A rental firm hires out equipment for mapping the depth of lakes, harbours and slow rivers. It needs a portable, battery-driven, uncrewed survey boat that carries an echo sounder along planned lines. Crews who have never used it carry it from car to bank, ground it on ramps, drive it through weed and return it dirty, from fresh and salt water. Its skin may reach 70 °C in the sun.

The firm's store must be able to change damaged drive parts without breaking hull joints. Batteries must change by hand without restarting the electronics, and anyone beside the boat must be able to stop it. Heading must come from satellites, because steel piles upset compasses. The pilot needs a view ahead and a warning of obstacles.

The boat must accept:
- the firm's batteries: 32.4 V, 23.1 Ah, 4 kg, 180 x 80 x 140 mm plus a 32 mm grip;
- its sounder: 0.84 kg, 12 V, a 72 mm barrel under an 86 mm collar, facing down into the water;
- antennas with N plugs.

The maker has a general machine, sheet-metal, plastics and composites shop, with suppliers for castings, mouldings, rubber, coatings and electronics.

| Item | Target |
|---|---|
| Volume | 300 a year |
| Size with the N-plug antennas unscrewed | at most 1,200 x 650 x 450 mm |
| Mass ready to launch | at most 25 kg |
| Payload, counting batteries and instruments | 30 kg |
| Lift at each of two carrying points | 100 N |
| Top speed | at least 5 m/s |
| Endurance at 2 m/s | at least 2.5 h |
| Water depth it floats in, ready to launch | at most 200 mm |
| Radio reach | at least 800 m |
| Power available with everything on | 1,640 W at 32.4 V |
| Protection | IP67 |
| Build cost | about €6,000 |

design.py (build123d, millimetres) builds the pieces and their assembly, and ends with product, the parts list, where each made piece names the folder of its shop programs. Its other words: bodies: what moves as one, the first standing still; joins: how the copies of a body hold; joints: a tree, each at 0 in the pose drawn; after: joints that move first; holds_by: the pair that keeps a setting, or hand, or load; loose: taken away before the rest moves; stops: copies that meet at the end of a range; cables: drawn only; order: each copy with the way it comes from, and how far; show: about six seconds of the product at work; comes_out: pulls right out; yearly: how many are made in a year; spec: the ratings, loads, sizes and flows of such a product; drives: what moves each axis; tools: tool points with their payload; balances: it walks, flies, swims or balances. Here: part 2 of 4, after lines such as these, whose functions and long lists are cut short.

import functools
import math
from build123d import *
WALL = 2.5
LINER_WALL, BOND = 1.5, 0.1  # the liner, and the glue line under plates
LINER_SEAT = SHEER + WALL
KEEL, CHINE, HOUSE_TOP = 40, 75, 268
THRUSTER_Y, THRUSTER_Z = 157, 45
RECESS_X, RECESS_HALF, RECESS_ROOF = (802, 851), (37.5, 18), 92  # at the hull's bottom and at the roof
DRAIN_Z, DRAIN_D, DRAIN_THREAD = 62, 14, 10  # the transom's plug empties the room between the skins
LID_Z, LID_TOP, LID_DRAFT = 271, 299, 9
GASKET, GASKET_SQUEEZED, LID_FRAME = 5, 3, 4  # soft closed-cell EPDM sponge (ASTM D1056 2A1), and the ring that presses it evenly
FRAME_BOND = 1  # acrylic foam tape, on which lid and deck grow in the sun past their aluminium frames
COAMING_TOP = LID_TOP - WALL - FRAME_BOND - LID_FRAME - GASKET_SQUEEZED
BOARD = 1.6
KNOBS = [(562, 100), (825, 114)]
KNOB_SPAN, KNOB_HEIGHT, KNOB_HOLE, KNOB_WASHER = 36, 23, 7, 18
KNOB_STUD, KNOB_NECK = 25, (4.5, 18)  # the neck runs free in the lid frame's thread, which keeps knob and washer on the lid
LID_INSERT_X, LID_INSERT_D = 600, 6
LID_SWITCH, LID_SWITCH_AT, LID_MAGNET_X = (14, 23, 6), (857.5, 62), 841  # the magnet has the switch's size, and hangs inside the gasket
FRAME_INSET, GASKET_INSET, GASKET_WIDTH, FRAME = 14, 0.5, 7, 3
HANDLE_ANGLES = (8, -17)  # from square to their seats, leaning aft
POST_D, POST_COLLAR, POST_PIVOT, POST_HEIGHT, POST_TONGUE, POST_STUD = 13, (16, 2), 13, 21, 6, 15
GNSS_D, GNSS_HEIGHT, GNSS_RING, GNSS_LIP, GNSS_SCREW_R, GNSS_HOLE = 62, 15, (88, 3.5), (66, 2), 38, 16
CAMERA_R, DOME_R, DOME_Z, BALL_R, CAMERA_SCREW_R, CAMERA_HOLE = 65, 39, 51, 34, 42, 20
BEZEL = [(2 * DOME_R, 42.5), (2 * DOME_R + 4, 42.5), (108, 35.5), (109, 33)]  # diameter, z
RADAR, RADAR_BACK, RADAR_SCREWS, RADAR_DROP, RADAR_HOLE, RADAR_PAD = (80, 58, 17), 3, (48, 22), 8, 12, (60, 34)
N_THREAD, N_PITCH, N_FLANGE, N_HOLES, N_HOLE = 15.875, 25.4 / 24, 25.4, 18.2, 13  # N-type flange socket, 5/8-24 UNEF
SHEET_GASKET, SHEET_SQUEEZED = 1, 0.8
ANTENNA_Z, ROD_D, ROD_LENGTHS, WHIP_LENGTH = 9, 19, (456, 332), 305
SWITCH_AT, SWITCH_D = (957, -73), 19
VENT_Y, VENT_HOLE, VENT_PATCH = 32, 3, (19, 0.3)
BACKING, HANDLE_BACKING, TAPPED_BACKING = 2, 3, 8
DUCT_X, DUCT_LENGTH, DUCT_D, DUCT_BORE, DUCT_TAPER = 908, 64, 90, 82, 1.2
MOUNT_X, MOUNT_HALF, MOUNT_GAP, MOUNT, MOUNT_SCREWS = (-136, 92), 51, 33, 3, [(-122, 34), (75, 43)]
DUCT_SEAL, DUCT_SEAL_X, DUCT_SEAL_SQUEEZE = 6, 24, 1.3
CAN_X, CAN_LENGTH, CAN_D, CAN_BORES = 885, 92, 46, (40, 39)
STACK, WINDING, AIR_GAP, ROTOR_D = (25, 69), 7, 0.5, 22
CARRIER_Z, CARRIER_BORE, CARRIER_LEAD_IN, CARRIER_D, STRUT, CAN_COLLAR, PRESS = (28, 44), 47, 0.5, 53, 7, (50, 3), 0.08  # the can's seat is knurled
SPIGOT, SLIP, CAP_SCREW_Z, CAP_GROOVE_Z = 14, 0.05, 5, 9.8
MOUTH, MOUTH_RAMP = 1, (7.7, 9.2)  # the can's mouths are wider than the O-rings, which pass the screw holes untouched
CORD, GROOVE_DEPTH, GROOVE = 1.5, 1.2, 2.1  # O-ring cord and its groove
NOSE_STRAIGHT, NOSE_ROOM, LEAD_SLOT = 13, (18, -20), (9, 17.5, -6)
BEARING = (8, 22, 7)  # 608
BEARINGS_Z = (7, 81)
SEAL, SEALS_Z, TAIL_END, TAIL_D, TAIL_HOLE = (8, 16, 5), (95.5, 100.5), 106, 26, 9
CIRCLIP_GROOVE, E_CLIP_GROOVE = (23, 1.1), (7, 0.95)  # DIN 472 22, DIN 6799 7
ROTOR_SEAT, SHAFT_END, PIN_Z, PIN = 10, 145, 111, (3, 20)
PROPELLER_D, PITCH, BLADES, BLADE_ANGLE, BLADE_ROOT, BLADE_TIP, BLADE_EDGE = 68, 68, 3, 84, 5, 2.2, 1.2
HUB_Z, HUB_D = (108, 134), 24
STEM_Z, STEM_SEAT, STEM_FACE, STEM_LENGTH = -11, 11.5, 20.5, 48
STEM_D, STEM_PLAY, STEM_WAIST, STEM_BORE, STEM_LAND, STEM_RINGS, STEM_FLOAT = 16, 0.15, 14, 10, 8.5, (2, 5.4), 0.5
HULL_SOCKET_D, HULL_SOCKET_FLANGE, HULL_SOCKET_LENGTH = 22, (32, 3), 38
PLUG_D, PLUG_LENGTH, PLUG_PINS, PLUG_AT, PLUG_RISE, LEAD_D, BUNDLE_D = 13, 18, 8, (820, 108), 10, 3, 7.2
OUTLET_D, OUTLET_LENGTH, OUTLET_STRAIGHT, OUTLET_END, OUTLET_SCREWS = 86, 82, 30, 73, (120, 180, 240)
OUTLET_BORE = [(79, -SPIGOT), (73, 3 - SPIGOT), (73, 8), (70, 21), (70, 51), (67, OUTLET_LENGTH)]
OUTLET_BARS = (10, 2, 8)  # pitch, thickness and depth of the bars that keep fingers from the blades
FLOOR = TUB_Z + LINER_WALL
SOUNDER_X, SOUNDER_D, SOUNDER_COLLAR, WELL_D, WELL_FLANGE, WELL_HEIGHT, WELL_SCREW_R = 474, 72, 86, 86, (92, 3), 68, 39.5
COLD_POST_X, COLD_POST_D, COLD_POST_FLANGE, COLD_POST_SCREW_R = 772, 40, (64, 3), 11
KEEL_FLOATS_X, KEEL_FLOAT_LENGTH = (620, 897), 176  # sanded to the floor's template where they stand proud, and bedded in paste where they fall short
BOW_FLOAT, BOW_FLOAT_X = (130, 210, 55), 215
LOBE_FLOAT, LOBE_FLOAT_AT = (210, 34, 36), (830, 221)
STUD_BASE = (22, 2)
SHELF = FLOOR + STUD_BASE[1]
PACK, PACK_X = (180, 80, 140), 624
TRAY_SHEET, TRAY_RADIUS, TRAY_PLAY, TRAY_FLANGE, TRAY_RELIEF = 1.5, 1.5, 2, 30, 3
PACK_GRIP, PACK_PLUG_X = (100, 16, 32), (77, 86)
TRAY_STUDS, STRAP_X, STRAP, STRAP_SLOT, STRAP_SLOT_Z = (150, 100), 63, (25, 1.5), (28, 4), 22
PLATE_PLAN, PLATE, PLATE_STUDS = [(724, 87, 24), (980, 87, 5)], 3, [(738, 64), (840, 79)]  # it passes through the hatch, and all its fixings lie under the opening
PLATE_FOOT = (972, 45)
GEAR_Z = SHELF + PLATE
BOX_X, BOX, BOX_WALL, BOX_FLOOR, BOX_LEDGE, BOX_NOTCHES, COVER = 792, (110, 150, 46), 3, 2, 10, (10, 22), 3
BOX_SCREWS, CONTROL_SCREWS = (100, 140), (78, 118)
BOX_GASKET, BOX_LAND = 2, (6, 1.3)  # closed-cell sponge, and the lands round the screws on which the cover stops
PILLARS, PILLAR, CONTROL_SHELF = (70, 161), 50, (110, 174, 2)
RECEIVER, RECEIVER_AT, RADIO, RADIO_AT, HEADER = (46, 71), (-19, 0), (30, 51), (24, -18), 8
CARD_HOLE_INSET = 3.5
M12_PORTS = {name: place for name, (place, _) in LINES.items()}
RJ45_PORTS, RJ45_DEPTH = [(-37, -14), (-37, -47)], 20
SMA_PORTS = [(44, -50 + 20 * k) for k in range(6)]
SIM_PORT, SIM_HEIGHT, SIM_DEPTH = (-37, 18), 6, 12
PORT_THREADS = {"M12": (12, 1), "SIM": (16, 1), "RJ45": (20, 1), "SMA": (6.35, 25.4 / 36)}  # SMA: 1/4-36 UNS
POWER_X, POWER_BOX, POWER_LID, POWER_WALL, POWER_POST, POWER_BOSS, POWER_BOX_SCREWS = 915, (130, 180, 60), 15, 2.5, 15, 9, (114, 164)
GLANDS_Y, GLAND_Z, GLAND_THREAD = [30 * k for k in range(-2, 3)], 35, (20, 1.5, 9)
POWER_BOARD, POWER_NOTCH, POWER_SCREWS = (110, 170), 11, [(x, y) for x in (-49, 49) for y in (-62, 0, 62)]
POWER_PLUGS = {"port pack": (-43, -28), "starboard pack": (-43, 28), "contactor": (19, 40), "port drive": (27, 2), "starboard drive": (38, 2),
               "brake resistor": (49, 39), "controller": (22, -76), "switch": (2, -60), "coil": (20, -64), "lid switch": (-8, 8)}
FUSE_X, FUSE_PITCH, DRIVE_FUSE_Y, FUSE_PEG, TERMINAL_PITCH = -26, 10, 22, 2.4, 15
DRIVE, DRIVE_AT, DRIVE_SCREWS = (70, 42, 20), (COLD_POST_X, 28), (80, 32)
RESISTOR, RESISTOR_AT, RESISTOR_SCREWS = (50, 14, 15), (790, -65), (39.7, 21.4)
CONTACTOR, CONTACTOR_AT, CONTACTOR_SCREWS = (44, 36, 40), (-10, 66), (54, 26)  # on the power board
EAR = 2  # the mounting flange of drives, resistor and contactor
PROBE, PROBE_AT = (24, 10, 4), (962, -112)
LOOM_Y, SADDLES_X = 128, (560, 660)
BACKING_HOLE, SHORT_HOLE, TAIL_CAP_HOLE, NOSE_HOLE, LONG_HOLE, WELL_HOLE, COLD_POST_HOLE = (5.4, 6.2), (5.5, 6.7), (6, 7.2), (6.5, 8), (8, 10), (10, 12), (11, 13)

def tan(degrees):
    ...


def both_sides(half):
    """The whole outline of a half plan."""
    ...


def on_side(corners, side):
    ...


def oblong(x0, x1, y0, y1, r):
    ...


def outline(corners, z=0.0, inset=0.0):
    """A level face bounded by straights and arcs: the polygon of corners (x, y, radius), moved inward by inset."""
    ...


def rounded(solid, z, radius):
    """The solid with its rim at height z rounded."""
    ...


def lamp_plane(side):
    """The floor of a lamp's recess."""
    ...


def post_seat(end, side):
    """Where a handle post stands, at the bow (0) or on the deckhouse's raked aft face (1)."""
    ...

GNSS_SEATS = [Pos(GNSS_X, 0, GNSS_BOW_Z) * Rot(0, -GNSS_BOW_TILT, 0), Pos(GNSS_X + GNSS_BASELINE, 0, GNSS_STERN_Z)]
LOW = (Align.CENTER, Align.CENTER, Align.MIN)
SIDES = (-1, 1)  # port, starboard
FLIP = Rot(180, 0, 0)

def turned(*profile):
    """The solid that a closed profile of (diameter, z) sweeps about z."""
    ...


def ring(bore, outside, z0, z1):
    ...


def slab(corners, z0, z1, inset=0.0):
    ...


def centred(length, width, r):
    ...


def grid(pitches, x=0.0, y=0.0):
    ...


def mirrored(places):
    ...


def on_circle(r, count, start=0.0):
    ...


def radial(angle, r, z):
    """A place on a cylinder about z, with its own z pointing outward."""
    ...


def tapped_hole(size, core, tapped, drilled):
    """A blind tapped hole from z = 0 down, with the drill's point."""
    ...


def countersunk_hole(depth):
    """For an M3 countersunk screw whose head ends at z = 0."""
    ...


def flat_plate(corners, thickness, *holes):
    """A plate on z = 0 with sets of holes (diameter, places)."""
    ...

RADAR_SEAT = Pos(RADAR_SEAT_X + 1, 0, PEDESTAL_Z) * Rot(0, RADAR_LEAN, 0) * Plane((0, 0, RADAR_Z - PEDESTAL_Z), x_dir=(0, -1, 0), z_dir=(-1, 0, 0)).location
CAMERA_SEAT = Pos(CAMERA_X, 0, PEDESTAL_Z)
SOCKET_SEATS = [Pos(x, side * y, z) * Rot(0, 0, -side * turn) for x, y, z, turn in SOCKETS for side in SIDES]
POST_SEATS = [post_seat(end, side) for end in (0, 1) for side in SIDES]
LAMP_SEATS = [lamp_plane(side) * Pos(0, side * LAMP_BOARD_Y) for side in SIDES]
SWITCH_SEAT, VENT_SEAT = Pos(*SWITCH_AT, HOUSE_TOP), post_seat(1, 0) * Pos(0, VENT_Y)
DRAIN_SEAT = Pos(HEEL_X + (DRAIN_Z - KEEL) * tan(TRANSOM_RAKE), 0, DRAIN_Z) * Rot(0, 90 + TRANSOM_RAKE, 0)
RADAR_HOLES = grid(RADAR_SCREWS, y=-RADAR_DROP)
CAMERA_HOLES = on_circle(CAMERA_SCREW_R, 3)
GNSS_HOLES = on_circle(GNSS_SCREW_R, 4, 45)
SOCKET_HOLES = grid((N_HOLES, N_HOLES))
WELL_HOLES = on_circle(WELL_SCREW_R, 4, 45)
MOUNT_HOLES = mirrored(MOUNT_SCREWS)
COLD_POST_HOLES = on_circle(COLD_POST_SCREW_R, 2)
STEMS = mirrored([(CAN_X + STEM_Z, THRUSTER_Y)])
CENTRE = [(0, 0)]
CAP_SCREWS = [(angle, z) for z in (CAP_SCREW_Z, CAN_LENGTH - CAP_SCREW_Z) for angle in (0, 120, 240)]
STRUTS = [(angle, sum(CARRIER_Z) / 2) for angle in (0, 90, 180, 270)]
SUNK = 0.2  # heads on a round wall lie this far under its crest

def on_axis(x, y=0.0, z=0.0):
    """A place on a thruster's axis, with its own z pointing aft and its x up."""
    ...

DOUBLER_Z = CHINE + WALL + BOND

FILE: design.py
OUTLET_CURVE = ((OUTLET_LENGTH - OUTLET_STRAIGHT) ** 2 + (OUTLET_D - OUTLET_END) ** 2 / 4) / (OUTLET_D - OUTLET_END)
OUTLET_SPIGOT = DUCT_BORE + DUCT_TAPER - 0.6


def make_outlet_ring():
    """Six upright bars and a cross bar close its mouth to fingers; bars and bore draw along the axis."""
    r, (pitch, t, depth) = OUTLET_SPIGOT / 2, OUTLET_BARS
    reach, foot = OUTLET_END / 2 - 1.2, OUTLET_LENGTH - depth
    bars = [(math.sqrt(reach ** 2 - y ** 2), y) for y in (pitch * (k - 2.5) for k in range(6))]
    with BuildPart() as outlet:
        with BuildSketch(Plane.XZ):
            with BuildLine():
                wall = Polyline((OUTLET_D / 2, OUTLET_STRAIGHT), (OUTLET_D / 2, 0), (r, 0), (r, 1 - SPIGOT), (r - 1, -SPIGOT), *((d / 2, z) for d, z in OUTLET_BORE), (OUTLET_END / 2, OUTLET_LENGTH))
                RadiusArc(wall @ 1, wall @ 0, OUTLET_CURVE)
            make_face()
        revolve(axis=Axis.Z)
        add([radial(a, r, -SPIGOT / 2) * ring(0, 4, -6, 1) for a in OUTLET_SCREWS], mode=Mode.SUBTRACT)
        add([Solid.make_box(2 * x, t, depth, Plane((-x, y - t / 2, foot))) for x, y in bars])
        add(Solid.make_box(t, 2 * reach, depth, Plane((-t / 2, -reach, foot))))
    return outlet.part


def can_mouth(bore):
    """(diameter, depth) from an end of the can to its sealing bore."""
    return [(bore + MOUTH + 1, 0), (bore + MOUTH, 1), (bore + MOUTH, MOUTH_RAMP[0]), (bore, MOUTH_RAMP[1])]


def cap_spigot(bore):
    """(diameter, depth) of the stepped spigot that goes in there."""
    step = bore + MOUTH - 2 * SLIP
    return [(step, 0), (step, MOUTH_RAMP[0] - 0.2), (bore - SLIP, MOUTH_RAMP[0] + 0.3), (bore - SLIP, SPIGOT - 1), (bore - SLIP - 1, SPIGOT)]


NOSE_SPIGOT, TAIL_SPIGOT = (cap_spigot(bore) for bore in CAN_BORES)
CAN_OUTSIDE = [(CAN_D, 0), (CAN_D, CARRIER_Z[0] - 2), (CARRIER_BORE + PRESS, CARRIER_Z[0]), (CARRIER_BORE + PRESS, CARRIER_Z[1]), (CAN_COLLAR[0], CARRIER_Z[1]),
               (CAN_COLLAR[0], CARRIER_Z[1] + CAN_COLLAR[1]), (CAN_D, CARRIER_Z[1] + 3 * CAN_COLLAR[1]), (CAN_D, CAN_LENGTH)]
CAN_INSIDE = [*can_mouth(CAN_BORES[0]), (CAN_BORES[0], STACK[1]), (CAN_BORES[1], STACK[1]), *((d, CAN_LENGTH - z) for d, z in reversed(can_mouth(CAN_BORES[1])))]
STEM_SPOT, STEM_LEAD_IN = STEM_D + 4, STEM_D + 0.8


def make_motor_can():
    with BuildPart() as can:
        add(turned(*CAN_OUTSIDE, *reversed(CAN_INSIDE)))
        add([radial(a, CAN_D / 2 - SUNK, z) * countersunk_hole(5) for a, z in CAP_SCREWS], mode=Mode.SUBTRACT)
    return can.part


def make_nose_cap():
    """Holds the floating bearing; the phase leads pass under it, through a slot, and up the stem."""
    r, spigot, (room, room_z), (slot, slot_r, slot_z) = CAN_D / 2, NOSE_SPIGOT[0][0] / 2, NOSE_ROOM, LEAD_SLOT
    with BuildPart() as cap:
        with BuildSketch(Plane.XZ):
            with BuildLine():
                side = Polyline((r, -NOSE_STRAIGHT), (r, 0), *((d / 2, z) for d, z in NOSE_SPIGOT), (0, SPIGOT), (0, -NOSE_STRAIGHT - r))
                RadiusArc(side @ 0, side @ 1, r)
            make_face()
        revolve(axis=Axis.Z)
        add(ring(CAN_BORES[0] - 2 * GROOVE_DEPTH, CAN_D, CAP_GROOVE_Z, CAP_GROOVE_Z + GROOVE), mode=Mode.SUBTRACT)
        add(turned((0, SPIGOT), (BEARING[1] + 1, SPIGOT), (BEARING[1], SPIGOT - 0.5), (BEARING[1], BEARINGS_Z[0] - 0.5), (room, BEARINGS_Z[0] - 0.5), (room, room_z), (0, room_z - 0.3 * room)), mode=Mode.SUBTRACT)
        with BuildSketch(Plane.XY.offset(slot_z)):
            with Locations((-slot_r / 2, 0)):
                SlotOverall(slot_r, slot)
        extrude(amount=SPIGOT - slot_z, mode=Mode.SUBTRACT)
        add(radial(0, 0, STEM_Z) * turned((0, r + 1), (STEM_SPOT, r + 1), (STEM_SPOT, STEM_FACE), (STEM_LEAD_IN, STEM_FACE), (STEM_D, STEM_FACE - (STEM_LEAD_IN - STEM_D) / 2 / tan(30)),
                                          (STEM_D, STEM_SEAT), (STEM_BORE, STEM_SEAT), (STEM_BORE, 0), (0, 0)), mode=Mode.SUBTRACT)
        add([radial(a, spigot, z) * tapped_hole(3, 2.5, *NOSE_HOLE) for a, z in CAP_SCREWS[:3]], mode=Mode.SUBTRACT)
    return cap.part


TAIL_START, TAIL_WEB = CAN_LENGTH - SPIGOT, SEALS_Z[0] - 4
TAIL_OUTSIDE = [*((d, CAN_LENGTH - z) for d, z in reversed(TAIL_SPIGOT)), (CAN_D, CAN_LENGTH), (CAN_D, CAN_LENGTH + 2), (TAIL_D, TAIL_END)]
TAIL_INSIDE = [(BEARING[1] + 1, TAIL_START), (BEARING[1], TAIL_START + 0.5), (BEARING[1], BEARINGS_Z[1] + BEARING[2]), (SEAL[1] + 2, BEARINGS_Z[1] + BEARING[2]),
               (SEAL[1] + 2, TAIL_WEB), (TAIL_HOLE, TAIL_WEB), (TAIL_HOLE, SEALS_Z[0]), (SEAL[1], SEALS_Z[0]), (SEAL[1], TAIL_END - 0.5), (SEAL[1] + 1, TAIL_END)]


def make_tail_cap():
    """Holds the locating bearing and, behind a web, the two shaft seals, which are changed from outside."""
    with BuildPart() as cap:
        add(turned(*TAIL_OUTSIDE, *reversed(TAIL_INSIDE)))
        add(ring(CAN_BORES[1] - 2 * GROOVE_DEPTH, CAN_D, CAN_LENGTH - CAP_GROOVE_Z - GROOVE, CAN_LENGTH - CAP_GROOVE_Z), mode=Mode.SUBTRACT)
        add(ring(0, CIRCLIP_GROOVE[0], BEARINGS_Z[1] - CIRCLIP_GROOVE[1], BEARINGS_Z[1]), mode=Mode.SUBTRACT)
        add([radial(a, TAIL_SPIGOT[0][0] / 2, z) * tapped_hole(3, 2.5, *TAIL_CAP_HOLE) for a, z in CAP_SCREWS[3:]], mode=Mode.SUBTRACT)
    return cap.part


def carrier_section():
    with BuildSketch() as section:
        Rectangle(DUCT_BORE + 2, STRUT)
        Rectangle(STRUT, DUCT_BORE + 2)
        Circle(DUCT_BORE / 2 - 0.05, mode=Mode.INTERSECT)
        Circle(CARRIER_D / 2)
        fillet([v for v in section.vertices() if Vector(v).length < CARRIER_D / 2 + 1], 4.5)
    return section.face()


def make_motor_carrier():
    """Pressed onto the can in a jig that takes both by their screw holes."""
    z0, z1 = CARRIER_Z
    with BuildPart() as carrier:
        extrude(Pos(0, 0, z0) * carrier_section(), z1 - z0, dir=(0, 0, 1))
        add(turned((0, z0), (CARRIER_BORE, z0), (CARRIER_BORE, z1 - CARRIER_LEAD_IN), (CARRIER_BORE + 2 * CARRIER_LEAD_IN, z1), (0, z1)), mode=Mode.SUBTRACT)
        add([radial(a, DUCT_BORE / 2, z) * tapped_hole(3, 2.5, *LONG_HOLE) for a, z in STRUTS], mode=Mode.SUBTRACT)
    return carrier.part


SHAFT = [(7, BEARINGS_Z[0]), (8, BEARINGS_Z[0] + 0.5), (8, SPIGOT), (ROTOR_SEAT, SPIGOT), (ROTOR_SEAT, BEARINGS_Z[1]), (8, BEARINGS_Z[1]), (8, TAIL_END), (7.96, TAIL_END + 1),
         (7.96, HUB_Z[1] - 3), (7, HUB_Z[1] - 2), (6, HUB_Z[1] - 2), (6, SHAFT_END - 0.8), (4.4, SHAFT_END)]


def make_shaft():
    with BuildPart() as shaft:
        add(turned((0, BEARINGS_Z[0]), *SHAFT, (0, SHAFT_END)))
        add(ring(E_CLIP_GROOVE[0], ROTOR_SEAT, BEARINGS_Z[1] + BEARING[2], BEARINGS_Z[1] + BEARING[2] + E_CLIP_GROOVE[1]), mode=Mode.SUBTRACT)
        with Locations(radial(0, 0, PIN_Z)):
            Hole(PIN[0] / 2)
    return shaft.part


BLADE_Z = sum(HUB_Z) / 2 + 1


def helical(sections, hand):
    """The loft through sections (angle, [(radius, rise), ...]) that stand on the blades' pitch surface."""
    return Solid.make_loft([Rot(0, 0, hand * angle) * Wire.make_polygon([(r, 0, BLADE_Z + PITCH * angle / 360 + rise) for r, rise in points]) for angle, points in sections])


def propeller_blank(hand):
    """Hub and square-tipped blades, as cast."""
    sections = []
    for k in range(-4, 5):
        root, tip = (BLADE_EDGE + (t - BLADE_EDGE) * (1 - (k / 4) ** 2) for t in (BLADE_ROOT, BLADE_TIP))
        sections.append((BLADE_ANGLE * k / 8, [(HUB_D / 2 - 2, -root / 2), (PROPELLER_D / 2, -tip / 2), (PROPELLER_D / 2, tip / 2), (HUB_D / 2 - 2, root / 2)]))
    with BuildPart() as blank:
        add(turned((0, HUB_Z[0]), (HUB_D, HUB_Z[0]), (HUB_D, HUB_Z[1] - 2.5), (HUB_D - 5, HUB_Z[1]), (0, HUB_Z[1])))
        add([Rot(0, 0, 360 * (k + 0.5) / BLADES) * helical(sections, hand) for k in range(BLADES)])
    return blank.part


def propeller(hand):
    with BuildPart() as screw:
        add(propeller_blank(hand))
        add(ring(0, BEARING[0], *HUB_Z), mode=Mode.SUBTRACT)
        with Locations((0, 0, HUB_Z[0])):
            Box(HUB_D + 1, PIN[0] + 0.1, PIN_Z + PIN[0] / 2 - HUB_Z[0], align=LOW, mode=Mode.SUBTRACT)
    return screw.part


def make_port_propeller():
    return propeller(-1)


def make_starboard_propeller():
    return propeller(1)


STEM = [(STEM_D - 1, 0), (STEM_D - STEM_PLAY, 0.8), (STEM_D - STEM_PLAY, STEM_LENGTH - 0.8), (STEM_D - 1, STEM_LENGTH)]
STEM_GROOVES = [*STEM_RINGS, *(STEM_LENGTH - GROOVE - z for z in reversed(STEM_RINGS))]


def make_stem():
    """Takes the motor's leads into the hull. Alike at both ends, it is pushed in on two O-rings each, and rocks on its short lands to meet the sleeve."""
    with BuildPart() as stem:
        add(turned((STEM_BORE, 0), *STEM, (STEM_BORE, STEM_LENGTH)))
        add(ring(STEM_WAIST, STEM_D, STEM_LAND, STEM_LENGTH - STEM_LAND), mode=Mode.SUBTRACT)
        add([ring(STEM_D - 2 * GROOVE_DEPTH, STEM_D, z, z + GROOVE) for z in STEM_GROOVES], mode=Mode.SUBTRACT)
    return stem.part


def sleeve(bore, d, flange, length, *step):
    """Outside and bore of a through-hull sleeve, flush at z = 0, whose flange is bonded inside the hull."""
    upper = step[-1][0] if step else bore
    return ([(d, 0), (d, WALL), (flange[0], WALL), (flange[0], WALL + flange[1]), (d, WALL + flange[1]), (d, length - 0.5), (d - 1, length)],
            [(bore + 2, 0), (bore, 2), *step, (upper, length - 1), (upper + 1, length)])


STEM_STOP = THRUSTER_Z + STEM_SEAT + STEM_LENGTH + STEM_FLOAT - RECESS_ROOF  # the step keeps the stem in the nose cap, and lets the plug pass
STEM_SLEEVE = sleeve(STEM_D, HULL_SOCKET_D, HULL_SOCKET_FLANGE, HULL_SOCKET_LENGTH, (STEM_D, STEM_STOP), (PLUG_D + 0.5, STEM_STOP))
WELL_SLEEVE = sleeve(SOUNDER_D, WELL_D, WELL_FLANGE, WELL_HEIGHT)


def make_stem_sleeve():
    with BuildPart() as part:
        add(turned(*STEM_SLEEVE[0], *reversed(STEM_SLEEVE[1])))
    return part.part


# ---------------------------------------------------------------- inside the hull
def make_sounder_well():
    with BuildPart() as well:
        add(turned(*WELL_SLEEVE[0], *reversed(WELL_SLEEVE[1])))
        add([Pos(x, y, WELL_HEIGHT) * tapped_hole(3, 2.5, *WELL_HOLE) for x, y in WELL_HOLES], mode=Mode.SUBTRACT)
    return well.part


COLD_POST = sleeve(0, COLD_POST_D, COLD_POST_FLANGE, SHELF - KEEL)[0]


def make_cold_post():
    """Leads the heat of drives and brake resistor from the equipment plate to the water, flush in the keel: 0.65 K a watt."""
    height = SHELF - KEEL
    with BuildPart() as post:
        add(turned((0, 0), *COLD_POST, (0, height)))
        add([Pos(x, y, height) * tapped_hole(4, 3.3, *COLD_POST_HOLE) for x, y in COLD_POST_HOLES], mode=Mode.SUBTRACT)
    return post.part


TRAY = (PACK[0] + 2 * TRAY_PLAY - 2 * TRAY_RADIUS, 2 * PACK[1] + 2 * TRAY_PLAY - 2 * TRAY_RADIUS)  # the flat of its floor
TRAY_WINDOWS = [Pos(0, side * PACK[1] / 2) * outline(centred(110, 46, 10)) for side in SIDES]


def make_battery_tray():
    t, r = TRAY_SHEET, TRAY_RADIUS
    with BuildPart() as tray:
        with BuildSketch():
            Rectangle(*TRAY)
            add(TRAY_WINDOWS, mode=Mode.SUBTRACT)
            with Locations(grid(TRAY_STUDS)):
                Circle(2.25, mode=Mode.SUBTRACT)
        extrude(amount=t)
        for k in range(4):
            with BuildSketch(Plane(Rot(0, 0, 90 * k) * Pos(TRAY[k % 2] / 2, 0, r + t) * Rot(90, 0, 0))):
                Circle(r + t)
                Circle(r, mode=Mode.SUBTRACT)
                Rectangle(r + t, r + t, align=(Align.MIN, Align.MAX), mode=Mode.INTERSECT)
                with Locations((r, 0)):
                    Rectangle(t, TRAY_FLANGE - r - t, align=Align.MIN)
            extrude(amount=TRAY[1 - k % 2] / 2 - TRAY_RELIEF, both=True)
        with BuildSketch(Plane.XZ):
            with Locations([(side * STRAP_X, STRAP_SLOT_Z) for side in SIDES]):
                RectangleRounded(*STRAP_SLOT, 1)
        extrude(amount=TRAY[1], both=True, mode=Mode.SUBTRACT)
    return tray.part


GEAR_SCREWS = grid(POWER_BOX_SCREWS, POWER_X)
GEAR_STUDS = [p for x, y in mirrored([DRIVE_AT]) for p in grid(DRIVE_SCREWS, x, y)] + grid(RESISTOR_SCREWS, *RESISTOR_AT)[::3]


def make_equipment_plate():
    """Carries drives, brake resistor, power box and the controller's pillars, and lies on the cold post with heat paste."""
    with BuildPart() as plate:
        add(flat_plate(both_sides(PLATE_PLAN), PLATE, (4.5, mirrored(PLATE_STUDS) + [(COLD_POST_X + x, y) for x, y in COLD_POST_HOLES]),
                       (3.4, GEAR_SCREWS), (3, GEAR_STUDS), (4, grid(PILLARS, BOX_X))))
        add(Pos(POWER_X, 0) * slab(centred(*POWER_BOX[:2], 28), 0, PLATE, 16), mode=Mode.SUBTRACT)
    return plate.part


def make_control_shelf():
    """Screwed under the control box; its ears take the screws to the pillars from above."""
    length, width, t = CONTROL_SHELF
    with BuildPart() as shelf:
        add(flat_plate(centred(length, width, 12), t, (3.4, grid(BOX_SCREWS)), (4.5, grid(PILLARS))))
        add(slab(centred(*BOX[:2], 20), 0, t, 10), mode=Mode.SUBTRACT)
    return shelf.part


def notched(size, wall, notch, r):
    """The room in a box that has a square post in each corner."""
    x, y = size[0] / 2, size[1] / 2
    quarter = [(x - wall, y - notch, r), (x - notch, y - notch, 1.5), (x - notch, y - wall, r)]
    return both_sides(quarter + [(-a, b, r) for a, b, r in reversed(quarter)])


def box_pocket(notch):
    return notched(BOX, BOX_WALL, notch, 5.3)


def make_control_box():
    with BuildPart() as box:
        add(slab(centred(*BOX[:2], 5), 0, BOX[2]))
        for notch, z in zip(BOX_NOTCHES, (BOX_LEDGE, BOX_FLOOR)):
            add(slab(box_pocket(notch), z, BOX[2]), mode=Mode.SUBTRACT)
        with BuildSketch(Plane.XY.offset(BOX[2])):
            with Locations(grid(BOX_SCREWS)):
                Circle(BOX_LAND[0] / 2)
        extrude(amount=BOX_LAND[1])
        add([at * tapped_hole(3, 2.5, *LONG_HOLE) for x, y in grid(BOX_SCREWS) for at in (Pos(x, y, BOX[2] + BOX_LAND[1]), Pos(x, y, 0) * FLIP)], mode=Mode.SUBTRACT)
        add([Pos(x, y, BOX_LEDGE) * tapped_hole(3, 2.5, *SHORT_HOLE) for x, y in grid(CONTROL_SCREWS)], mode=Mode.SUBTRACT)
    return box.part


def make_control_gasket():
    with BuildPart() as gasket:
        add(flat_plate(centred(*BOX[:2], 5), BOX_GASKET, (BOX_LAND[0], grid(BOX_SCREWS))))
        add(slab(box_pocket(BOX_NOTCHES[0]), 0, BOX_GASKET), mode=Mode.SUBTRACT)
    return gasket.part


COVER_PORTS = {"M12": list(M12_PORTS.values()), "SIM": [SIM_PORT], "RJ45": RJ45_PORTS, "SMA": SMA_PORTS}


def make_control_cover():
    return flat_plate(centred(*BOX[:2], 5), COVER, (3.4, grid(BOX_SCREWS)), *((PORT_THREADS[kind][0], places) for kind, places in COVER_PORTS.items()))


CARD_SPACERS = [(x + side * (width / 2 - CARD_HOLE_INSET), y) for (width, _), (x, y) in ((RECEIVER, RECEIVER_AT), (RADIO, RADIO_AT)) for side in SIDES]


def make_control_board():
    with BuildPart() as board:
        add(slab(box_pocket(BOX_NOTCHES[0]), 0, BOARD, 1))
        with Locations(grid(CONTROL_SCREWS) + CARD_SPACERS):
            Hole(1.6)
    return board.part


FUSES = {pack: [(FUSE_X, POWER_PLUGS[pack][1] + side * FUSE_PITCH / 2) for side in SIDES] for pack in ("port pack", "starboard pack")}
DRIVE_FUSES = {drive: (POWER_PLUGS[drive][0], DRIVE_FUSE_Y) for drive in ("port drive", "starboard drive")}
CONTACTOR_HOLES = grid(CONTACTOR_SCREWS, *CONTACTOR_AT)


def make_power_board():
    return flat_plate(notched(POWER_BOARD, 0, POWER_NOTCH, 2), BOARD, (3.2, POWER_SCREWS + CONTACTOR_HOLES), (FUSE_PEG, sum(FUSES.values(), list(DRIVE_FUSES.values()))))


# ---------------------------------------------------------------- bought units
def unit(*solids, less=()):
    """A bought piece: its solids as one, less its hollows."""
    with BuildPart() as piece:
        add(list(solids))
        if less:
            add(list(less), mode=Mode.SUBTRACT)
    return piece.part


def hexagon(flats, z0, z1):
    return Solid.extrude(Face(Wire.make_polygon([(x, y, z0) for x, y in on_circle(flats / math.sqrt(3), 6)])), (0, 0, z1 - z0))


def face_groove(bore, cord):
    """For an O-ring in a unit's underside."""
    return ring(bore - 0.4 * cord, bore + 2.4 * cord, -1, 0.8 * cord)


def make_camera_base():
    posts = [Pos(x, y) * ring(0, 10, 3, 11) for x, y in CAMERA_HOLES]
    return unit(turned((0, -14), (CAMERA_HOLE - 4, -14), (CAMERA_HOLE - 4, 0), (2 * CAMERA_R - 5, 0), (2 * CAMERA_R - 1, 5), (2 * CAMERA_R, 11), (2 * CAMERA_R - 6, 11), (2 * CAMERA_R - 8, 4), (0, 4)), *posts,
                less=[face_groove(100, 2), *(Pos(x, y) * ring(0, 4, 0, 9) for x, y in CAMERA_HOLES)])


def make_camera_cover():
    with BuildPart() as cover:
        with BuildSketch(Plane.XZ):
            with BuildLine():
                outer = RadiusArc((DOME_R + 1, 42), (CAMERA_R, 11), 45)
                inner = RadiusArc((DOME_R, 39), (CAMERA_R - 2.5, 11), 43)
                Polyline(outer @ 0, (DOME_R, 42), inner @ 0)
                Line(outer @ 1, inner @ 1)
            make_face()
        revolve(axis=Axis.Z)
        add(make_camera_bezel(), mode=Mode.SUBTRACT)
    return cover.part


def make_camera_bezel():
    return unit(turned(*BEZEL, (2 * DOME_R, BEZEL[-1][1])))


def bell(r, wall, foot):
    """A hemisphere about the camera's tilt axis on a skirt."""
    with BuildPart() as shell:
        with BuildSketch(Plane.XZ):
            for radius, mode in ((r, Mode.ADD), (r - wall, Mode.SUBTRACT)):
                with Locations((0, foot)):
                    SlotCenterToCenter(2 * (DOME_Z - foot), 2 * radius, rotation=90, mode=mode)
            with Locations((0, foot)):
                Rectangle(r, 100, align=Align.MIN, mode=Mode.INTERSECT)
        revolve(axis=Axis.Z)
    return shell.part


def make_camera_dome():
    return bell(DOME_R, 2, 38)


ACROSS = Pos(0, 0, DOME_Z) * Rot(-90, 0, 0)  # the tilt axis


def make_camera_pan_motor():
    return unit(turned((0, 4), (28, 4), (28, 23), (9, 23), (9, 25), (0, 25)), less=[ring(0, 5.1, 15, 25)])


def make_camera_turret():
    """The black ball with its viewing slot, the yoke and the tilt stepper."""
    ball = bell(BALL_R, 1.5, 28).cut(slab(oblong(-4, 50, -10, 10, 3), DOME_Z - 11, 100))
    cheeks = [slab(oblong(-8, 8, y, y + 3, 1), 28, DOME_Z + 8) for y in (-17, 14)]
    return unit(turned((0, 15), (5, 15), (5, 25), (2 * BALL_R, 25), (2 * BALL_R, 28), (0, 28)), ball, *cheeks, ACROSS * ring(0, 20, 17, 29), less=[ACROSS * ring(0, 5.1, -17, 22)])


def make_camera_lens():
    barrel = radial(0, 0, DOME_Z) * turned((0, 10), (18, 10), (18, 31), (14, 31), (12, 29), (0, 30))
    return unit(slab(centred(26, 27.8, 3), DOME_Z - 12, DOME_Z + 12), barrel, ACROSS * ring(0, 5, -17, 21))


def make_radar():
    width, height, depth = RADAR
    return unit(rounded(slab(centred(width, height, 6), RADAR_BACK, depth), depth, 3), less=[Pos(x, y) * ring(0, 7, 0, 8) for x, y in RADAR_HOLES])


def make_radar_back():
    return unit(slab(centred(RADAR[0], RADAR[1] - 12, 6), 0, RADAR_BACK), Pos(0, -RADAR_DROP) * ring(0, RADAR_HOLE - 2, -14, 0), *(Pos(x, y) * ring(0, 7, 0, 8) for x, y in RADAR_HOLES),
                less=[Pos(x, y) * ring(0, 3, 0, 7) for x, y in RADAR_HOLES])


def make_satellite_antenna():
    lip, lip_height = GNSS_LIP
    puck = turned((0, -18), (GNSS_HOLE - 3, -18), (GNSS_HOLE - 3, 0), (lip, 0), (lip, lip_height), (GNSS_D, lip_height), (GNSS_D, GNSS_HEIGHT), (0, GNSS_HEIGHT))
    return unit(rounded(puck, GNSS_HEIGHT, 4.5), less=[face_groove(50, CORD)])


def make_antenna_socket():
    return unit(slab(centred(N_FLANGE, N_FLANGE, 3), 0, 2), ring(0, N_THREAD, 2, 18), ring(0, N_HOLE - 1, -16, 0),
                less=[Pos(x, y) * ring(0, 3.2, 0, 2) for x, y in SOCKET_HOLES])


def make_dust_cap():
    """Hangs by its tether on the socket."""
    tether = Solid.extrude(Face(Wire.make_polygon([(x, -3, z) for x, z in ((9, 0), (16, 0), (34, 4), (34, 5.2), (16, 1.2), (9, 1.2))])), (0, 6, 0))
    return unit(ring(N_THREAD - 0.5, 19.6, 0, 1.2), tether, Pos(40, 0) * turned((0, 3), (16, 3), (18, 4), (18, 16), (15.5, 16), (15.5, 6), (0, 6)))


ANTENNA_NUT = ring(0, N_THREAD, 0, 18 + SHEET_SQUEEZED - ANTENNA_Z)


def make_rod_base():
    """N plug, ribbed spring and ferrule."""
    ribs = [(19.5 + 3.5 * max(0, 1 - abs(z - 54) / 18) - z % 4 * 0.6, z) for z in range(28, 82, 2)]
    return unit(turned((0, 0), (20, 0), (20, 27), *ribs, (21, 81), (21, 104), (0, 104)), less=[ANTENNA_NUT, ring(0, ROD_D, 88, 104)])


def rod(length):
    return unit(rounded(turned((0, 88), (ROD_D, 88), (ROD_D, length - 20), (23, length - 20), (23, length), (0, length)), length, 2))


def make_whip():
    return unit(turned((0, 0), (19, 0), (19, 14), (16, 16), (16, 24), (8, 104), (4.5, 105), (4.5, WHIP_LENGTH - 18), (8, WHIP_LENGTH - 16), (8, WHIP_LENGTH - 1), (6, WHIP_LENGTH), (0, WHIP_LENGTH)), less=[ANTENNA_NUT])


def make_hatch_knob():
    half, top = KNOB_SPAN / 2, KNOB_HEIGHT
    with BuildPart() as knob:
        with BuildSketch(Plane.XZ) as wings:
            Polygon((-5, 7), (5, 7), (half + 1, top - 5), (half - 2, top + 0.5), (0, top - 2), (2 - half, top + 0.5), (-half - 1, top - 5), align=None)
            fillet(wings.vertices(), 3)
        extrude(amount=3.5, both=True)
        fillet(knob.faces().filter_by(Axis.Y).edges(), 1.5)
        add(turned((0, -KNOB_STUD), (6, -KNOB_STUD), (6, -KNOB_NECK[1]), (KNOB_NECK[0], -KNOB_NECK[1]), (KNOB_NECK[0], 0), (13, 0), (14, 17), (9, 20), (0, 20)))
    return knob.part


def make_lid_insert():
    return unit(turned((0, -9), (LID_INSERT_D - 0.1, -9), (LID_INSERT_D - 0.1, 0), (8, 0), (8, 0.5), (4, 0.5), (4, -7), (0, -7)))


def make_switch():
    return unit(turned((0, -30), (16, -30), (16, -16), (SWITCH_D, -16), (SWITCH_D, 0), (23, 0), (21, 2), (16, 2), (16, 1), (15, 1), (15, 2), (0, 2)))


def make_vent():
    return unit(ring(0, VENT_PATCH[0], 0, VENT_PATCH[1]))


def make_drain_socket():
    return unit(turned((DRAIN_THREAD, -10), (DRAIN_D, -10), (DRAIN_D, 0), (22, 0), (21, 2), (DRAIN_THREAD, 2)))


def make_drain_plug():
    return unit(turned((0, -10), (DRAIN_THREAD, -10), (DRAIN_THREAD, 0), (17, 0), (17, 3), (0, 3)), slab(centred(15, 3, 1), 3, 10), less=[face_groove(11, CORD)])


def make_sounder():
    groove = WELL_HEIGHT - 56
    body = turned((0, 0), (SOUNDER_D - 2, 0), (SOUNDER_D - 0.2, 2), (SOUNDER_D - 0.2, WELL_HEIGHT), (SOUNDER_COLLAR, WELL_HEIGHT), (SOUNDER_COLLAR, WELL_HEIGHT + 4), (64, WELL_HEIGHT + 4),
                  (64, WELL_HEIGHT + 22), (14, WELL_HEIGHT + 22), (14, WELL_HEIGHT + 34), (0, WELL_HEIGHT + 34))
    return unit(body, less=[ring(SOUNDER_D - 3.2, WELL_D, groove - 1.4, groove + 1.4), *(Pos(x, y, WELL_HEIGHT) * ring(0, 3.4, 0, 4) for x, y in WELL_HOLES)])


def make_stator():
    (z0, z1), bore = STACK, ROTOR_D + 2 * AIR_GAP
    ends = [rounded(ring(bore + 2, CAN_BORES[1] - 2, a, b), end, 2.5) for a, b, end in ((z0 - WINDING, z0, z0 - WINDING), (z1, z1 + WINDING, z1 + WINDING))]
    slots = [Rot(0, 0, 30 * k) * Solid.make_box(2, 1.6, z1 - z0, Plane((bore / 2 - 1.1, -0.8, z0))) for k in range(12)]
    return unit(ring(bore, CAN_BORES[0] - 0.04, z0, z1), *ends, less=slots)


def make_rotor():
    """Wrapped magnets between two balancing rings."""
    (z0, z1), d, bore = STACK, ROTOR_D, ROTOR_SEAT + SLIP
    return unit(turned((bore, z0 - 4), (d - 1, z0 - 4), (d - 1, z0), (d, z0), (d, z1), (d - 1, z1), (d - 1, z1 + 4), (bore, z1 + 4)))


def make_shaft_seal():
    bore, d, width = SEAL
    return unit(turned((d, 0), (d, width), (d - 2.4, width), (d - 2.4, 1.4), (bore + 2.6, 1.4), (bore + 2.6, width - 0.6), (bore - 0.3, width - 1.2), (bore + 1, 0)))


def make_circlip():
    return unit(ring(18.6, CIRCLIP_GROOVE[0], 0, 1), less=[slab(oblong(5, 15, -3, 3, 1), 0, 1)])


def make_e_clip():
    return unit(ring(E_CLIP_GROOVE[0], 14, 0, 0.9), less=[Solid.make_box(8, 5.8, 1, Plane((0, -2.9, 0)))])


PHASES, PLUG_POLES = on_circle((BUNDLE_D - LEAD_D) / 2 - 0.3, 3, 180), on_circle(3, 3)


def make_lead_seal():
    """Squeezed into the stem's top round the leads, which glued shrink tube blocks into one round bundle there, so that a flooded motor can't flood the boat."""
    return unit(ring(BUNDLE_D, STEM_BORE + 0.8, -10, 0))


def plug_key(play):
    return Pos(1.5 - PLUG_D / 2, 0) * slab(centred(1.6, 2.4, 0.3), -PLUG_PINS - 1 - play, 0, -play)


def make_thruster_plug():
    """Its contacts are clipped in once the leads are through the stem."""
    return unit(ring(0, PLUG_D, 0, PLUG_LENGTH), plug_key(0), *(Pos(x, y) * ring(0, 3.5, -PLUG_PINS, 0) for x, y in PLUG_POLES))


def make_thruster_socket():
    return unit(ring(0, PLUG_D, -PLUG_LENGTH, 0), less=[plug_key(0.1), *(Pos(x, y) * ring(0, 3.5, -PLUG_PINS - 1, 0) for x, y in PLUG_POLES)])


def make_socket_clip():
    z0, z1 = 2 - PLUG_LENGTH, -4
    return unit(ring(0, PLUG_D + 3, z0, z1), slab(oblong(-PLUG_RISE, -7, -12, 12, 0.5), z0, z1), less=[ring(0, PLUG_D, z0, z1), slab(oblong(0, PLUG_D, -5, 5, 1), z0, z1)])

def make_battery_pack():
    """Stands on a rim, clear of the tray's nuts; a grip for four fingers on top, the plug at its aft end."""
    (length, width, height), (grip, bar, rise) = PACK, PACK_GRIP
    return unit(rounded(slab(centred(length, width, 6), 0, height), height, 4), rounded(slab(centred(grip, bar, 4), height, height + rise), height + rise, 3),
                slab(oblong(*PACK_PLUG_X, -10, 10, 2), height - 1, height + 8),
                less=[slab(centred(length - 16, width - 16, 4), 0, 9), slab(centred(grip - 14, 2 * bar, 1), height, height + rise - 7)])


def make_battery_strap():
    """Each end is sewn round the bar over a slot of the tray; the buckle closes it over both packs."""
    (width, t), low, high = STRAP, PACK[1] + TRAY_PLAY, TRAY_SHEET + PACK[2]
    arch = both_sides([(TRAY_FLANGE - 5, low, 1), (high, PACK[1], 4)])
    band = slab(arch, -width / 2, width / 2, -t).cut(slab(arch, -width, width)).split(Plane.YZ.offset(TRAY_FLANGE + 1))
    bars = [on_side(oblong(STRAP_SLOT_Z + STRAP_SLOT[1] / 2, TRAY_FLANGE, low, low + TRAY_SHEET, 0.1), side) for side in SIDES]
    return unit(band, slab(oblong(high + 0.5, high + 9, -20, 20, 3), -width / 2 - 1, width / 2 + 1), *(slab(bar, -width / 2, width / 2, -t) for bar in bars),
                less=[slab(bar, -width, width) for bar in bars])


GLAND_SEATS = [Pos(-POWER_BOX[0] / 2, y, GLAND_Z) * Rot(0, -90, 0) for y in GLANDS_Y]
POWER_ROOM = notched(POWER_BOX, POWER_WALL, POWER_POST, 1)


def make_power_box():
    height = POWER_BOX[2]
    shell = slab(centred(*POWER_BOX[:2], 6), 0, height).cut(slab(POWER_ROOM, POWER_WALL, height))
    return unit(shell, *(Pos(x, y) * ring(3, 7, POWER_WALL, POWER_BOSS) for x, y in POWER_SCREWS),
                less=[*(Pos(x, y) * hole for x, y in grid(POWER_BOX_SCREWS) for hole in (ring(0, 3, 0, 8), ring(0, 4, height - 12, height))),
                      *(seat * ring(0, GLAND_THREAD[0] + 0.3, -POWER_WALL - 1, 1) for seat in GLAND_SEATS)])


def make_power_lid():
    return unit(rounded(slab(centred(*POWER_BOX[:2], 6), 0, POWER_LID), POWER_LID, 2),
                less=[slab(POWER_ROOM, 0, POWER_LID - POWER_WALL), *(Pos(x, y) * ring(0, 4.5, 0, POWER_LID) for x, y in grid(POWER_BOX_SCREWS))])


def make_power_seal():
    return unit(flat_plate(centred(*POWER_BOX[:2], 6), SHEET_GASKET, (4.5, grid(POWER_BOX_SCREWS))), less=[slab(POWER_ROOM, 0, SHEET_GASKET)])


def make_gland():
    d, _, length = GLAND_THREAD
    return unit(ring(0, d, -length, 0), hexagon(24, 0, 4), turned((0, 4), (23, 4), (23, 20), (17, 25), (0, 25)), less=[ring(0, 13, -length, 25)])


def make_brake_resistor():
    length, width, height = RESISTOR
    holes = grid(RESISTOR_SCREWS)[::3]
    return unit(slab(centred(length, width, 1), 0, height), *(Pos(x, y) * slab(centred(9, 8, 1), 0, EAR) for x, y in holes), less=[Pos(x, y) * ring(0, 3.4, 0, EAR) for x, y in holes])


def potted(size, screws, *more):
    """A sealed unit on a flange with four holes for M3."""
    return unit(slab(centred(*size[:2], 3), 0, size[2]), slab(centred(screws[0] + 8, size[1], 3), 0, EAR), *more, less=[Pos(x, y) * ring(0, 3.4, 0, EAR) for x, y in grid(screws)])


def make_motor_drive():
    return potted(DRIVE, DRIVE_SCREWS)


def make_contactor():
    return potted(CONTACTOR, CONTACTOR_SCREWS, *(Pos(x, 0) * ring(0, 8, CONTACTOR[2], CONTACTOR[2] + 8) for x in (-10, 10)))


def card(size):
    """A shielded module on two pin headers."""
    width, length = size
    headers = [Pos(0, side * (length / 2 - 3)) * slab(centred(20, 4, 0.5), 0, HEADER) for side in SIDES]
    return unit(slab(centred(width, length, 2), HEADER, HEADER + BOARD), slab(centred(width - 14, length - 16, 1), HEADER + BOARD, HEADER + BOARD + 3), *headers,
                less=[Pos(side * (width / 2 - CARD_HOLE_INSET), 0) * ring(0, 3.2, HEADER, HEADER + BOARD) for side in SIDES])


def port(kind, flats, d, height, depth=2):
    """A sealed panel socket that screws into the control box's cover, with its plug or cap."""
    return unit(ring(0, PORT_THREADS[kind][0] - 2, -COVER - depth, 0), ring(0, PORT_THREADS[kind][0], -COVER - 2, 0), hexagon(flats, 0, 3), ring(0, d, 3, height))


def make_sim_holder():
    """The nano-SIM stands on edge in its slot, under the cap."""
    return unit(port("SIM", 19, 17, SIM_HEIGHT, SIM_DEPTH), less=[ring(0, PORT_THREADS["M12"][0], 0, SIM_HEIGHT), slab(centred(9, 1, 0.2), -12, 0)])


def make_bonded_stud():
    return unit(ring(0, STUD_BASE[0], -STUD_BASE[1], 0), ring(0, 4, 0, 9))


def make_cable_saddle():
    return unit(slab(centred(14, 56, 2), 0, 13), less=[Solid.make_box(20, 46, 9, Plane((-10, -23, 2)))])


# ---------------------------------------------------------------- standard parts
def shank(d, length):
    return [(d, 0.12 * d - length), (0.77 * d, -length), (0, -length)]


def button_screw(d, length):
    """ISO 7380"""
    return unit(turned((0, 0.55 * d), (0.78 * d, 0.55 * d), (1.4 * d, 0.4 * d), (1.9 * d, 0.08 * d), (1.9 * d, 0), (d, 0), *shank(d, length)), less=[hexagon(0.65 * d, 0.2 * d, d)])


def countersunk_screw(length):
    """ISO 10642 M3"""
    return unit(turned((0, 0), (6.72, 0), (3, -1.86), *shank(3, length)), less=[hexagon(2, -1.3, 0)])


def lock_nut(d, flats, height, collar):
    """ISO 10511"""
    return unit(hexagon(flats, 0, height), turned((0, height), (0.94 * flats, height), (0.8 * flats, collar), (0, collar)), less=[ring(0, d, 0, collar)])


def thin_nut(d, flats, height):
    return unit(hexagon(flats, 0, height), less=[ring(0, d, 0, height)])


def grooved_pin(d, length):
    """ISO 8742"""
    half = [(0, 0), (0.8 * d, 0), (d, 0.1 * d), (d, length / 3), (d + 0.08, length / 3 + 1)]
    return unit(turned(*half, *((across, length - z) for across, z in reversed(half))))


def o_ring(bore, cord):
    return unit(Solid.make_torus((bore + cord) / 2, cord / 2))


# ---------------------------------------------------------------- where the copies stand
def spread(seats, places, z):
    return [seat * Pos(x, y, z) for seat in seats for x, y in places]


def under(seats, places=CENTRE, depth=0.0):
    """Places inside the deck, facing inward."""
    return [at * FLIP for at in spread(seats, places, -WALL - BOND - depth)]


def placed(piece, places):
    return [place * piece for place in places]


HOME = [Location()]
DUCTS = [Pos(DUCT_X, side * THRUSTER_Y, THRUSTER_Z) for side in SIDES]
PODS = [on_axis(CAN_X, side * THRUSTER_Y, THRUSTER_Z) for side in SIDES]
OUTLETS = [duct * on_axis(DUCT_LENGTH) for duct in DUCTS]
STEM_SEATS = spread(HOME, STEMS, THRUSTER_Z + STEM_SEAT)
HANDLE_PIVOTS = [post_seat(end, 0) * Pos(0, 0, POST_PIVOT) for end in (0, 1)]
HANDLES = [pivot * Rot(0, angle, 0) for pivot, angle in zip(HANDLE_PIVOTS, HANDLE_ANGLES)]
WELL = [Pos(SOUNDER_X, 0, KEEL)]
COLD_POST_SEAT = [Pos(COLD_POST_X, 0, KEEL)]
BOX_SEAT = [Pos(BOX_X, 0, GEAR_Z + PILLAR + CONTROL_SHELF[2])]
POWER_SEAT = [Pos(POWER_X, 0, GEAR_Z)]
GLANDS = [POWER_SEAT[0] * seat for seat in GLAND_SEATS]
PLUG_SEATS = [on_axis(x, y, FLOOR + PLUG_RISE) for x, y in mirrored([PLUG_AT])]
COVER_TOP = BOX[2] + BOX_LAND[1] + COVER
CAMERA_AHEAD = [CAMERA_SEAT * Rot(0, 0, 180)]  # the middle of the pan, whose stop lies astern
TRAY_STUD_PLACES = grid(TRAY_STUDS, PACK_X)
PLATE_STUD_PLACES = mirrored(PLATE_STUDS)
AT = {
    "Outer hull": HOME,
    "Liner": HOME,
    "Deck": HOME,
    "Keel float": [Pos(x, 0, 0) for x in KEEL_FLOATS_X],
    "Bow float": [Pos(BOW_FLOAT_X, 0, LINER_SEAT - BOW_FLOAT[2] / 2)],
    "Lobe float": spread(HOME, mirrored([LOBE_FLOAT_AT]), LINER_SEAT - LOBE_FLOAT[2] / 2),
    "Well collar": [Pos(SOUNDER_X, 0, FLOOR)],
    "Cold post collar": [Pos(COLD_POST_X, 0, FLOOR)],
    "Sleeve collar": spread(HOME, STEMS, FLOOR),
    "Drain socket": [DRAIN_SEAT],
    "Drain plug": spread([DRAIN_SEAT], CENTRE, 2),
    "Drain O-ring": spread([DRAIN_SEAT], CENTRE, 2.6),
    "Fender": HOME,
    "Bow bumper": HOME,
    "Hatch frame": [Pos(0, 0, COAMING_TOP - WALL - FRAME_BOND - FRAME)],
    "Hatch bush": spread(HOME, mirrored(KNOBS), COAMING_TOP),
    "Bush nut": [at * FLIP for at in spread(HOME, mirrored(KNOBS), COAMING_TOP - WALL - FRAME_BOND - FRAME)],
    "Lid switch": [Pos(*LID_SWITCH_AT, COAMING_TOP - WALL - FRAME_BOND - FRAME) * FLIP],
    "Hatch gasket": [Pos(0, 0, COAMING_TOP)],
    "Lid frame": [Pos(0, 0, LID_TOP - WALL - FRAME_BOND - LID_FRAME)],
    "Frame tape": [Pos(0, 0, top - WALL - FRAME_BOND) for top in (COAMING_TOP, LID_TOP)],
    "Hatch lid": HOME,
    "Lid insert": [Pos(LID_INSERT_X, 0, LID_TOP)],
    "Lid magnet": [Pos(LID_MAGNET_X, LID_SWITCH_AT[1], LID_TOP - WALL) * FLIP],
    "Knob washer": spread(HOME, mirrored(KNOBS), LID_TOP),
    "Hatch knob": spread(HOME, mirrored(KNOBS), LID_TOP + 1.6),
    "Handle": HANDLES,
    "Handle grip": HANDLES,
    "Handle post": POST_SEATS[:2] + [seat * Rot(0, 0, 180) for seat in POST_SEATS[2:]],
    "Handle pin": [seat * Pos(0, -10, POST_PIVOT) * Rot(-90, 0, 0) for seat in POST_SEATS],
    "Handle wave washer": [seat * Pos(0, POST_TONGUE / 2, POST_PIVOT) * Rot(-90, 0, 0) for seat in POST_SEATS],
    "Bow handle backing": under(POST_SEATS[:2]),
    "Stern handle backing": under(POST_SEATS[2:]),
    "Post nut": under(POST_SEATS, CENTRE, HANDLE_BACKING),
    "Port lens": [lamp_plane(-1)],
    "Starboard lens": [lamp_plane(1)],
    "Lamp board": LAMP_SEATS,
    "Camera base": [CAMERA_SEAT],
    "Camera cover": [CAMERA_SEAT],
    "Camera bezel": [CAMERA_SEAT],
    "Camera dome": [CAMERA_SEAT],
    "Camera pan motor": [CAMERA_SEAT],
    "Camera turret": CAMERA_AHEAD,
    "Camera lens": CAMERA_AHEAD,
    "Camera O-ring": spread([CAMERA_SEAT], CENTRE, 0.8),
    "Camera backing": under([CAMERA_SEAT]),
    "Camera screw": under([CAMERA_SEAT], CAMERA_HOLES, BACKING),
    "Radar": spread([RADAR_SEAT], CENTRE, SHEET_SQUEEZED),
    "Radar back": spread([RADAR_SEAT], CENTRE, SHEET_SQUEEZED),
    "Radar gasket": spread([RADAR_SEAT], [(0, -RADAR_DROP)], 0),
    "Radar backing": under([RADAR_SEAT], [(0, -RADAR_DROP)]),
    "Radar screw": under([RADAR_SEAT], RADAR_HOLES, BACKING),
    "Satellite antenna": GNSS_SEATS,
    "Antenna O-ring": spread(GNSS_SEATS, CENTRE, 0.6),
    "Antenna ring": GNSS_SEATS,
    "Antenna backing": under(GNSS_SEATS),
    "Ring screw": spread(GNSS_SEATS, GNSS_HOLES, GNSS_RING[1]),
    "Socket gasket": SOCKET_SEATS,
    "Antenna socket": spread(SOCKET_SEATS, CENTRE, SHEET_SQUEEZED),
    "Socket backing": under(SOCKET_SEATS),
    "Socket screw": spread(SOCKET_SEATS, SOCKET_HOLES, SHEET_SQUEEZED + 2),
    "Dust cap": spread(SOCKET_SEATS, CENTRE, SHEET_SQUEEZED + 2),
    "Long rod base": spread([SOCKET_SEATS[0], SOCKET_SEATS[3]], CENTRE, ANTENNA_Z),
    "Long rod": spread([SOCKET_SEATS[0], SOCKET_SEATS[3]], CENTRE, ANTENNA_Z),
    "Short rod base": spread([SOCKET_SEATS[2]], CENTRE, ANTENNA_Z),
    "Short rod": spread([SOCKET_SEATS[2]], CENTRE, ANTENNA_Z),
    "Whip": spread([SOCKET_SEATS[1]], CENTRE, ANTENNA_Z),
    "Stop switch": [SWITCH_SEAT],
    "Switch nut": under([SWITCH_SEAT], CENTRE, -BOND),
    "Vent": under([VENT_SEAT], CENTRE, -BOND),
    "Duct": DUCTS,
    "Duct seal": [duct * on_axis(DUCT_SEAL_X) for duct in DUCTS],
    "Thruster screw": [at * FLIP for at in spread(DUCTS, MOUNT_HOLES, CHINE - THRUSTER_Z - MOUNT)],
    "Thruster block": spread(DUCTS, [(MOUNT_SCREWS[0][0], 0)], DOUBLER_Z - THRUSTER_Z),
    "Thruster yoke": spread(DUCTS, [(MOUNT_SCREWS[1][0], 0)], DOUBLER_Z - THRUSTER_Z),
    "Thruster insert": spread(DUCTS, MOUNT_HOLES, DOUBLER_Z - THRUSTER_Z),
    "Outlet ring": OUTLETS,
    "Outlet insert": [at * radial(a, OUTLET_SPIGOT / 2 - 0.1, -SPIGOT / 2) for at in OUTLETS for a in OUTLET_SCREWS],
    "Outlet screw": [at * radial(a, DUCT_D / 2 - SUNK, -SPIGOT / 2) for at in OUTLETS for a in OUTLET_SCREWS],
    "Motor carrier": PODS,
    "Carrier screw": [pod * radial(a, DUCT_D / 2 - SUNK, z) for pod in PODS for a, z in STRUTS],
    "Motor can": PODS,
    "Nose cap": PODS,
    "Tail cap": PODS,
    "Nose O-ring": spread(PODS, CENTRE, CAP_GROOVE_Z + GROOVE / 2),
    "Tail O-ring": spread(PODS, CENTRE, CAN_LENGTH - CAP_GROOVE_Z - GROOVE / 2),
    "Cap screw": [pod * radial(a, CAN_D / 2 - SUNK, z) for pod in PODS for a, z in CAP_SCREWS],
    "Stator": PODS,
    "Rotor": PODS,
    "Shaft": PODS,
    "Bearing inner ring": [pod * Pos(0, 0, z) for pod in PODS for z in BEARINGS_Z],
    "Bearing outer ring": [pod * Pos(0, 0, z) for pod in PODS for z in BEARINGS_Z],
    "Circlip": spread(PODS, CENTRE, BEARINGS_Z[1] - 1),
    "E-clip": spread(PODS, CENTRE, BEARINGS_Z[1] + BEARING[2]),
    "Shaft seal": [pod * Pos(0, 0, z) for pod in PODS for z in SEALS_Z],
    "Port propeller": PODS[:1],
    "Starboard propeller": PODS[1:],
    "Drive pin": [pod * radial(0, -PIN[1] / 2, PIN_Z) for pod in PODS],
    "Propeller washer": spread(PODS, CENTRE, HUB_Z[1]),
    "Propeller nut": spread(PODS, CENTRE, HUB_Z[1] + 1.6),
    "Stem": STEM_SEATS,
    "Stem O-ring": [seat * Pos(0, 0, z + GROOVE / 2) for seat in STEM_SEATS for z in STEM_GROOVES],
    "Lead seal": spread(STEM_SEATS, CENTRE, STEM_LENGTH),
    "Thruster plug": PLUG_SEATS,
    "Thruster socket": PLUG_SEATS,
    "Socket clip": PLUG_SEATS,
    "Stem sleeve": spread(HOME, STEMS, RECESS_ROOF),
    "Sounder well": WELL,
    "Sounder": WELL,
    "Sounder O-ring": spread(WELL, CENTRE, WELL_HEIGHT - 56),
    "Sounder screw": spread(WELL, WELL_HOLES, WELL_HEIGHT + 4),
    "Cold post": COLD_POST_SEAT,
    "Cold post screw": spread(COLD_POST_SEAT, COLD_POST_HOLES, GEAR_Z - KEEL),
    "Bonded stud": spread(HOME, TRAY_STUD_PLACES + PLATE_STUD_PLACES, SHELF),
    "Stud nut": spread(HOME, TRAY_STUD_PLACES, SHELF + TRAY_SHEET) + spread(HOME, PLATE_STUD_PLACES, GEAR_Z),
    "Battery tray": [Pos(PACK_X, 0, SHELF)],
    "Battery pack": spread(HOME, mirrored([(PACK_X, PACK[1] / 2)]), SHELF + TRAY_SHEET),
    "Battery strap": [on_axis(PACK_X + side * STRAP_X, 0, SHELF) for side in SIDES],
    "Cable saddle": spread(HOME, mirrored([(x, LOOM_Y) for x in SADDLES_X]), FLOOR),
    "Leak probe": [Pos(*PROBE_AT, FLOOR)],
    "Equipment plate": [Pos(0, 0, SHELF)],
    "Plate foot": spread(HOME, mirrored([PLATE_FOOT]), SHELF),
    "Equipment screw": [at * FLIP for at in spread(HOME, GEAR_SCREWS, SHELF) + spread(BOX_SEAT, grid(BOX_SCREWS), -CONTROL_SHELF[2])],
    "Motor drive": spread(HOME, mirrored([DRIVE_AT]), GEAR_Z),
    "Brake resistor": [Pos(*RESISTOR_AT, GEAR_Z)],
    "Contactor": spread(POWER_SEAT, [CONTACTOR_AT], POWER_BOSS + BOARD),
    "Contactor screw": [at * FLIP for at in spread(POWER_SEAT, CONTACTOR_HOLES, POWER_BOSS)],
    "Contactor nut": spread(POWER_SEAT, CONTACTOR_HOLES, POWER_BOSS + BOARD + EAR),
    "Equipment stud": spread(HOME, GEAR_STUDS, SHELF),
    "Equipment nut": spread(HOME, GEAR_STUDS, GEAR_Z + EAR),
    "Power box": POWER_SEAT,
    "Power seal": spread(POWER_SEAT, CENTRE, POWER_BOX[2]),
    "Power lid": spread(POWER_SEAT, CENTRE, POWER_BOX[2] + SHEET_SQUEEZED),
    "Power lid screw": spread(POWER_SEAT, grid(POWER_BOX_SCREWS), POWER_BOX[2] + SHEET_SQUEEZED + POWER_LID),
    "Gland": GLANDS,
    "Gland nut": [at * FLIP for at in spread(GLANDS, CENTRE, -POWER_WALL)],
    "Power board": spread(POWER_SEAT, CENTRE, POWER_BOSS),
    "Board screw": spread(BOX_SEAT, grid(CONTROL_SCREWS), BOX_LEDGE + BOARD) + spread(POWER_SEAT, POWER_SCREWS, POWER_BOSS + BOARD),
    "Pillar stud": spread(HOME, grid(PILLARS, BOX_X), SHELF),
    "Pillar": spread(HOME, grid(PILLARS, BOX_X), GEAR_Z),
    "Control shelf": spread(BOX_SEAT, CENTRE, -CONTROL_SHELF[2]),
    "Shelf screw": spread(BOX_SEAT, grid(PILLARS), 0),
    "Control box": BOX_SEAT,
    "Control board": spread(BOX_SEAT, CENTRE, BOX_LEDGE),
    "Card spacer": spread(BOX_SEAT, CARD_SPACERS, BOX_LEDGE + BOARD),
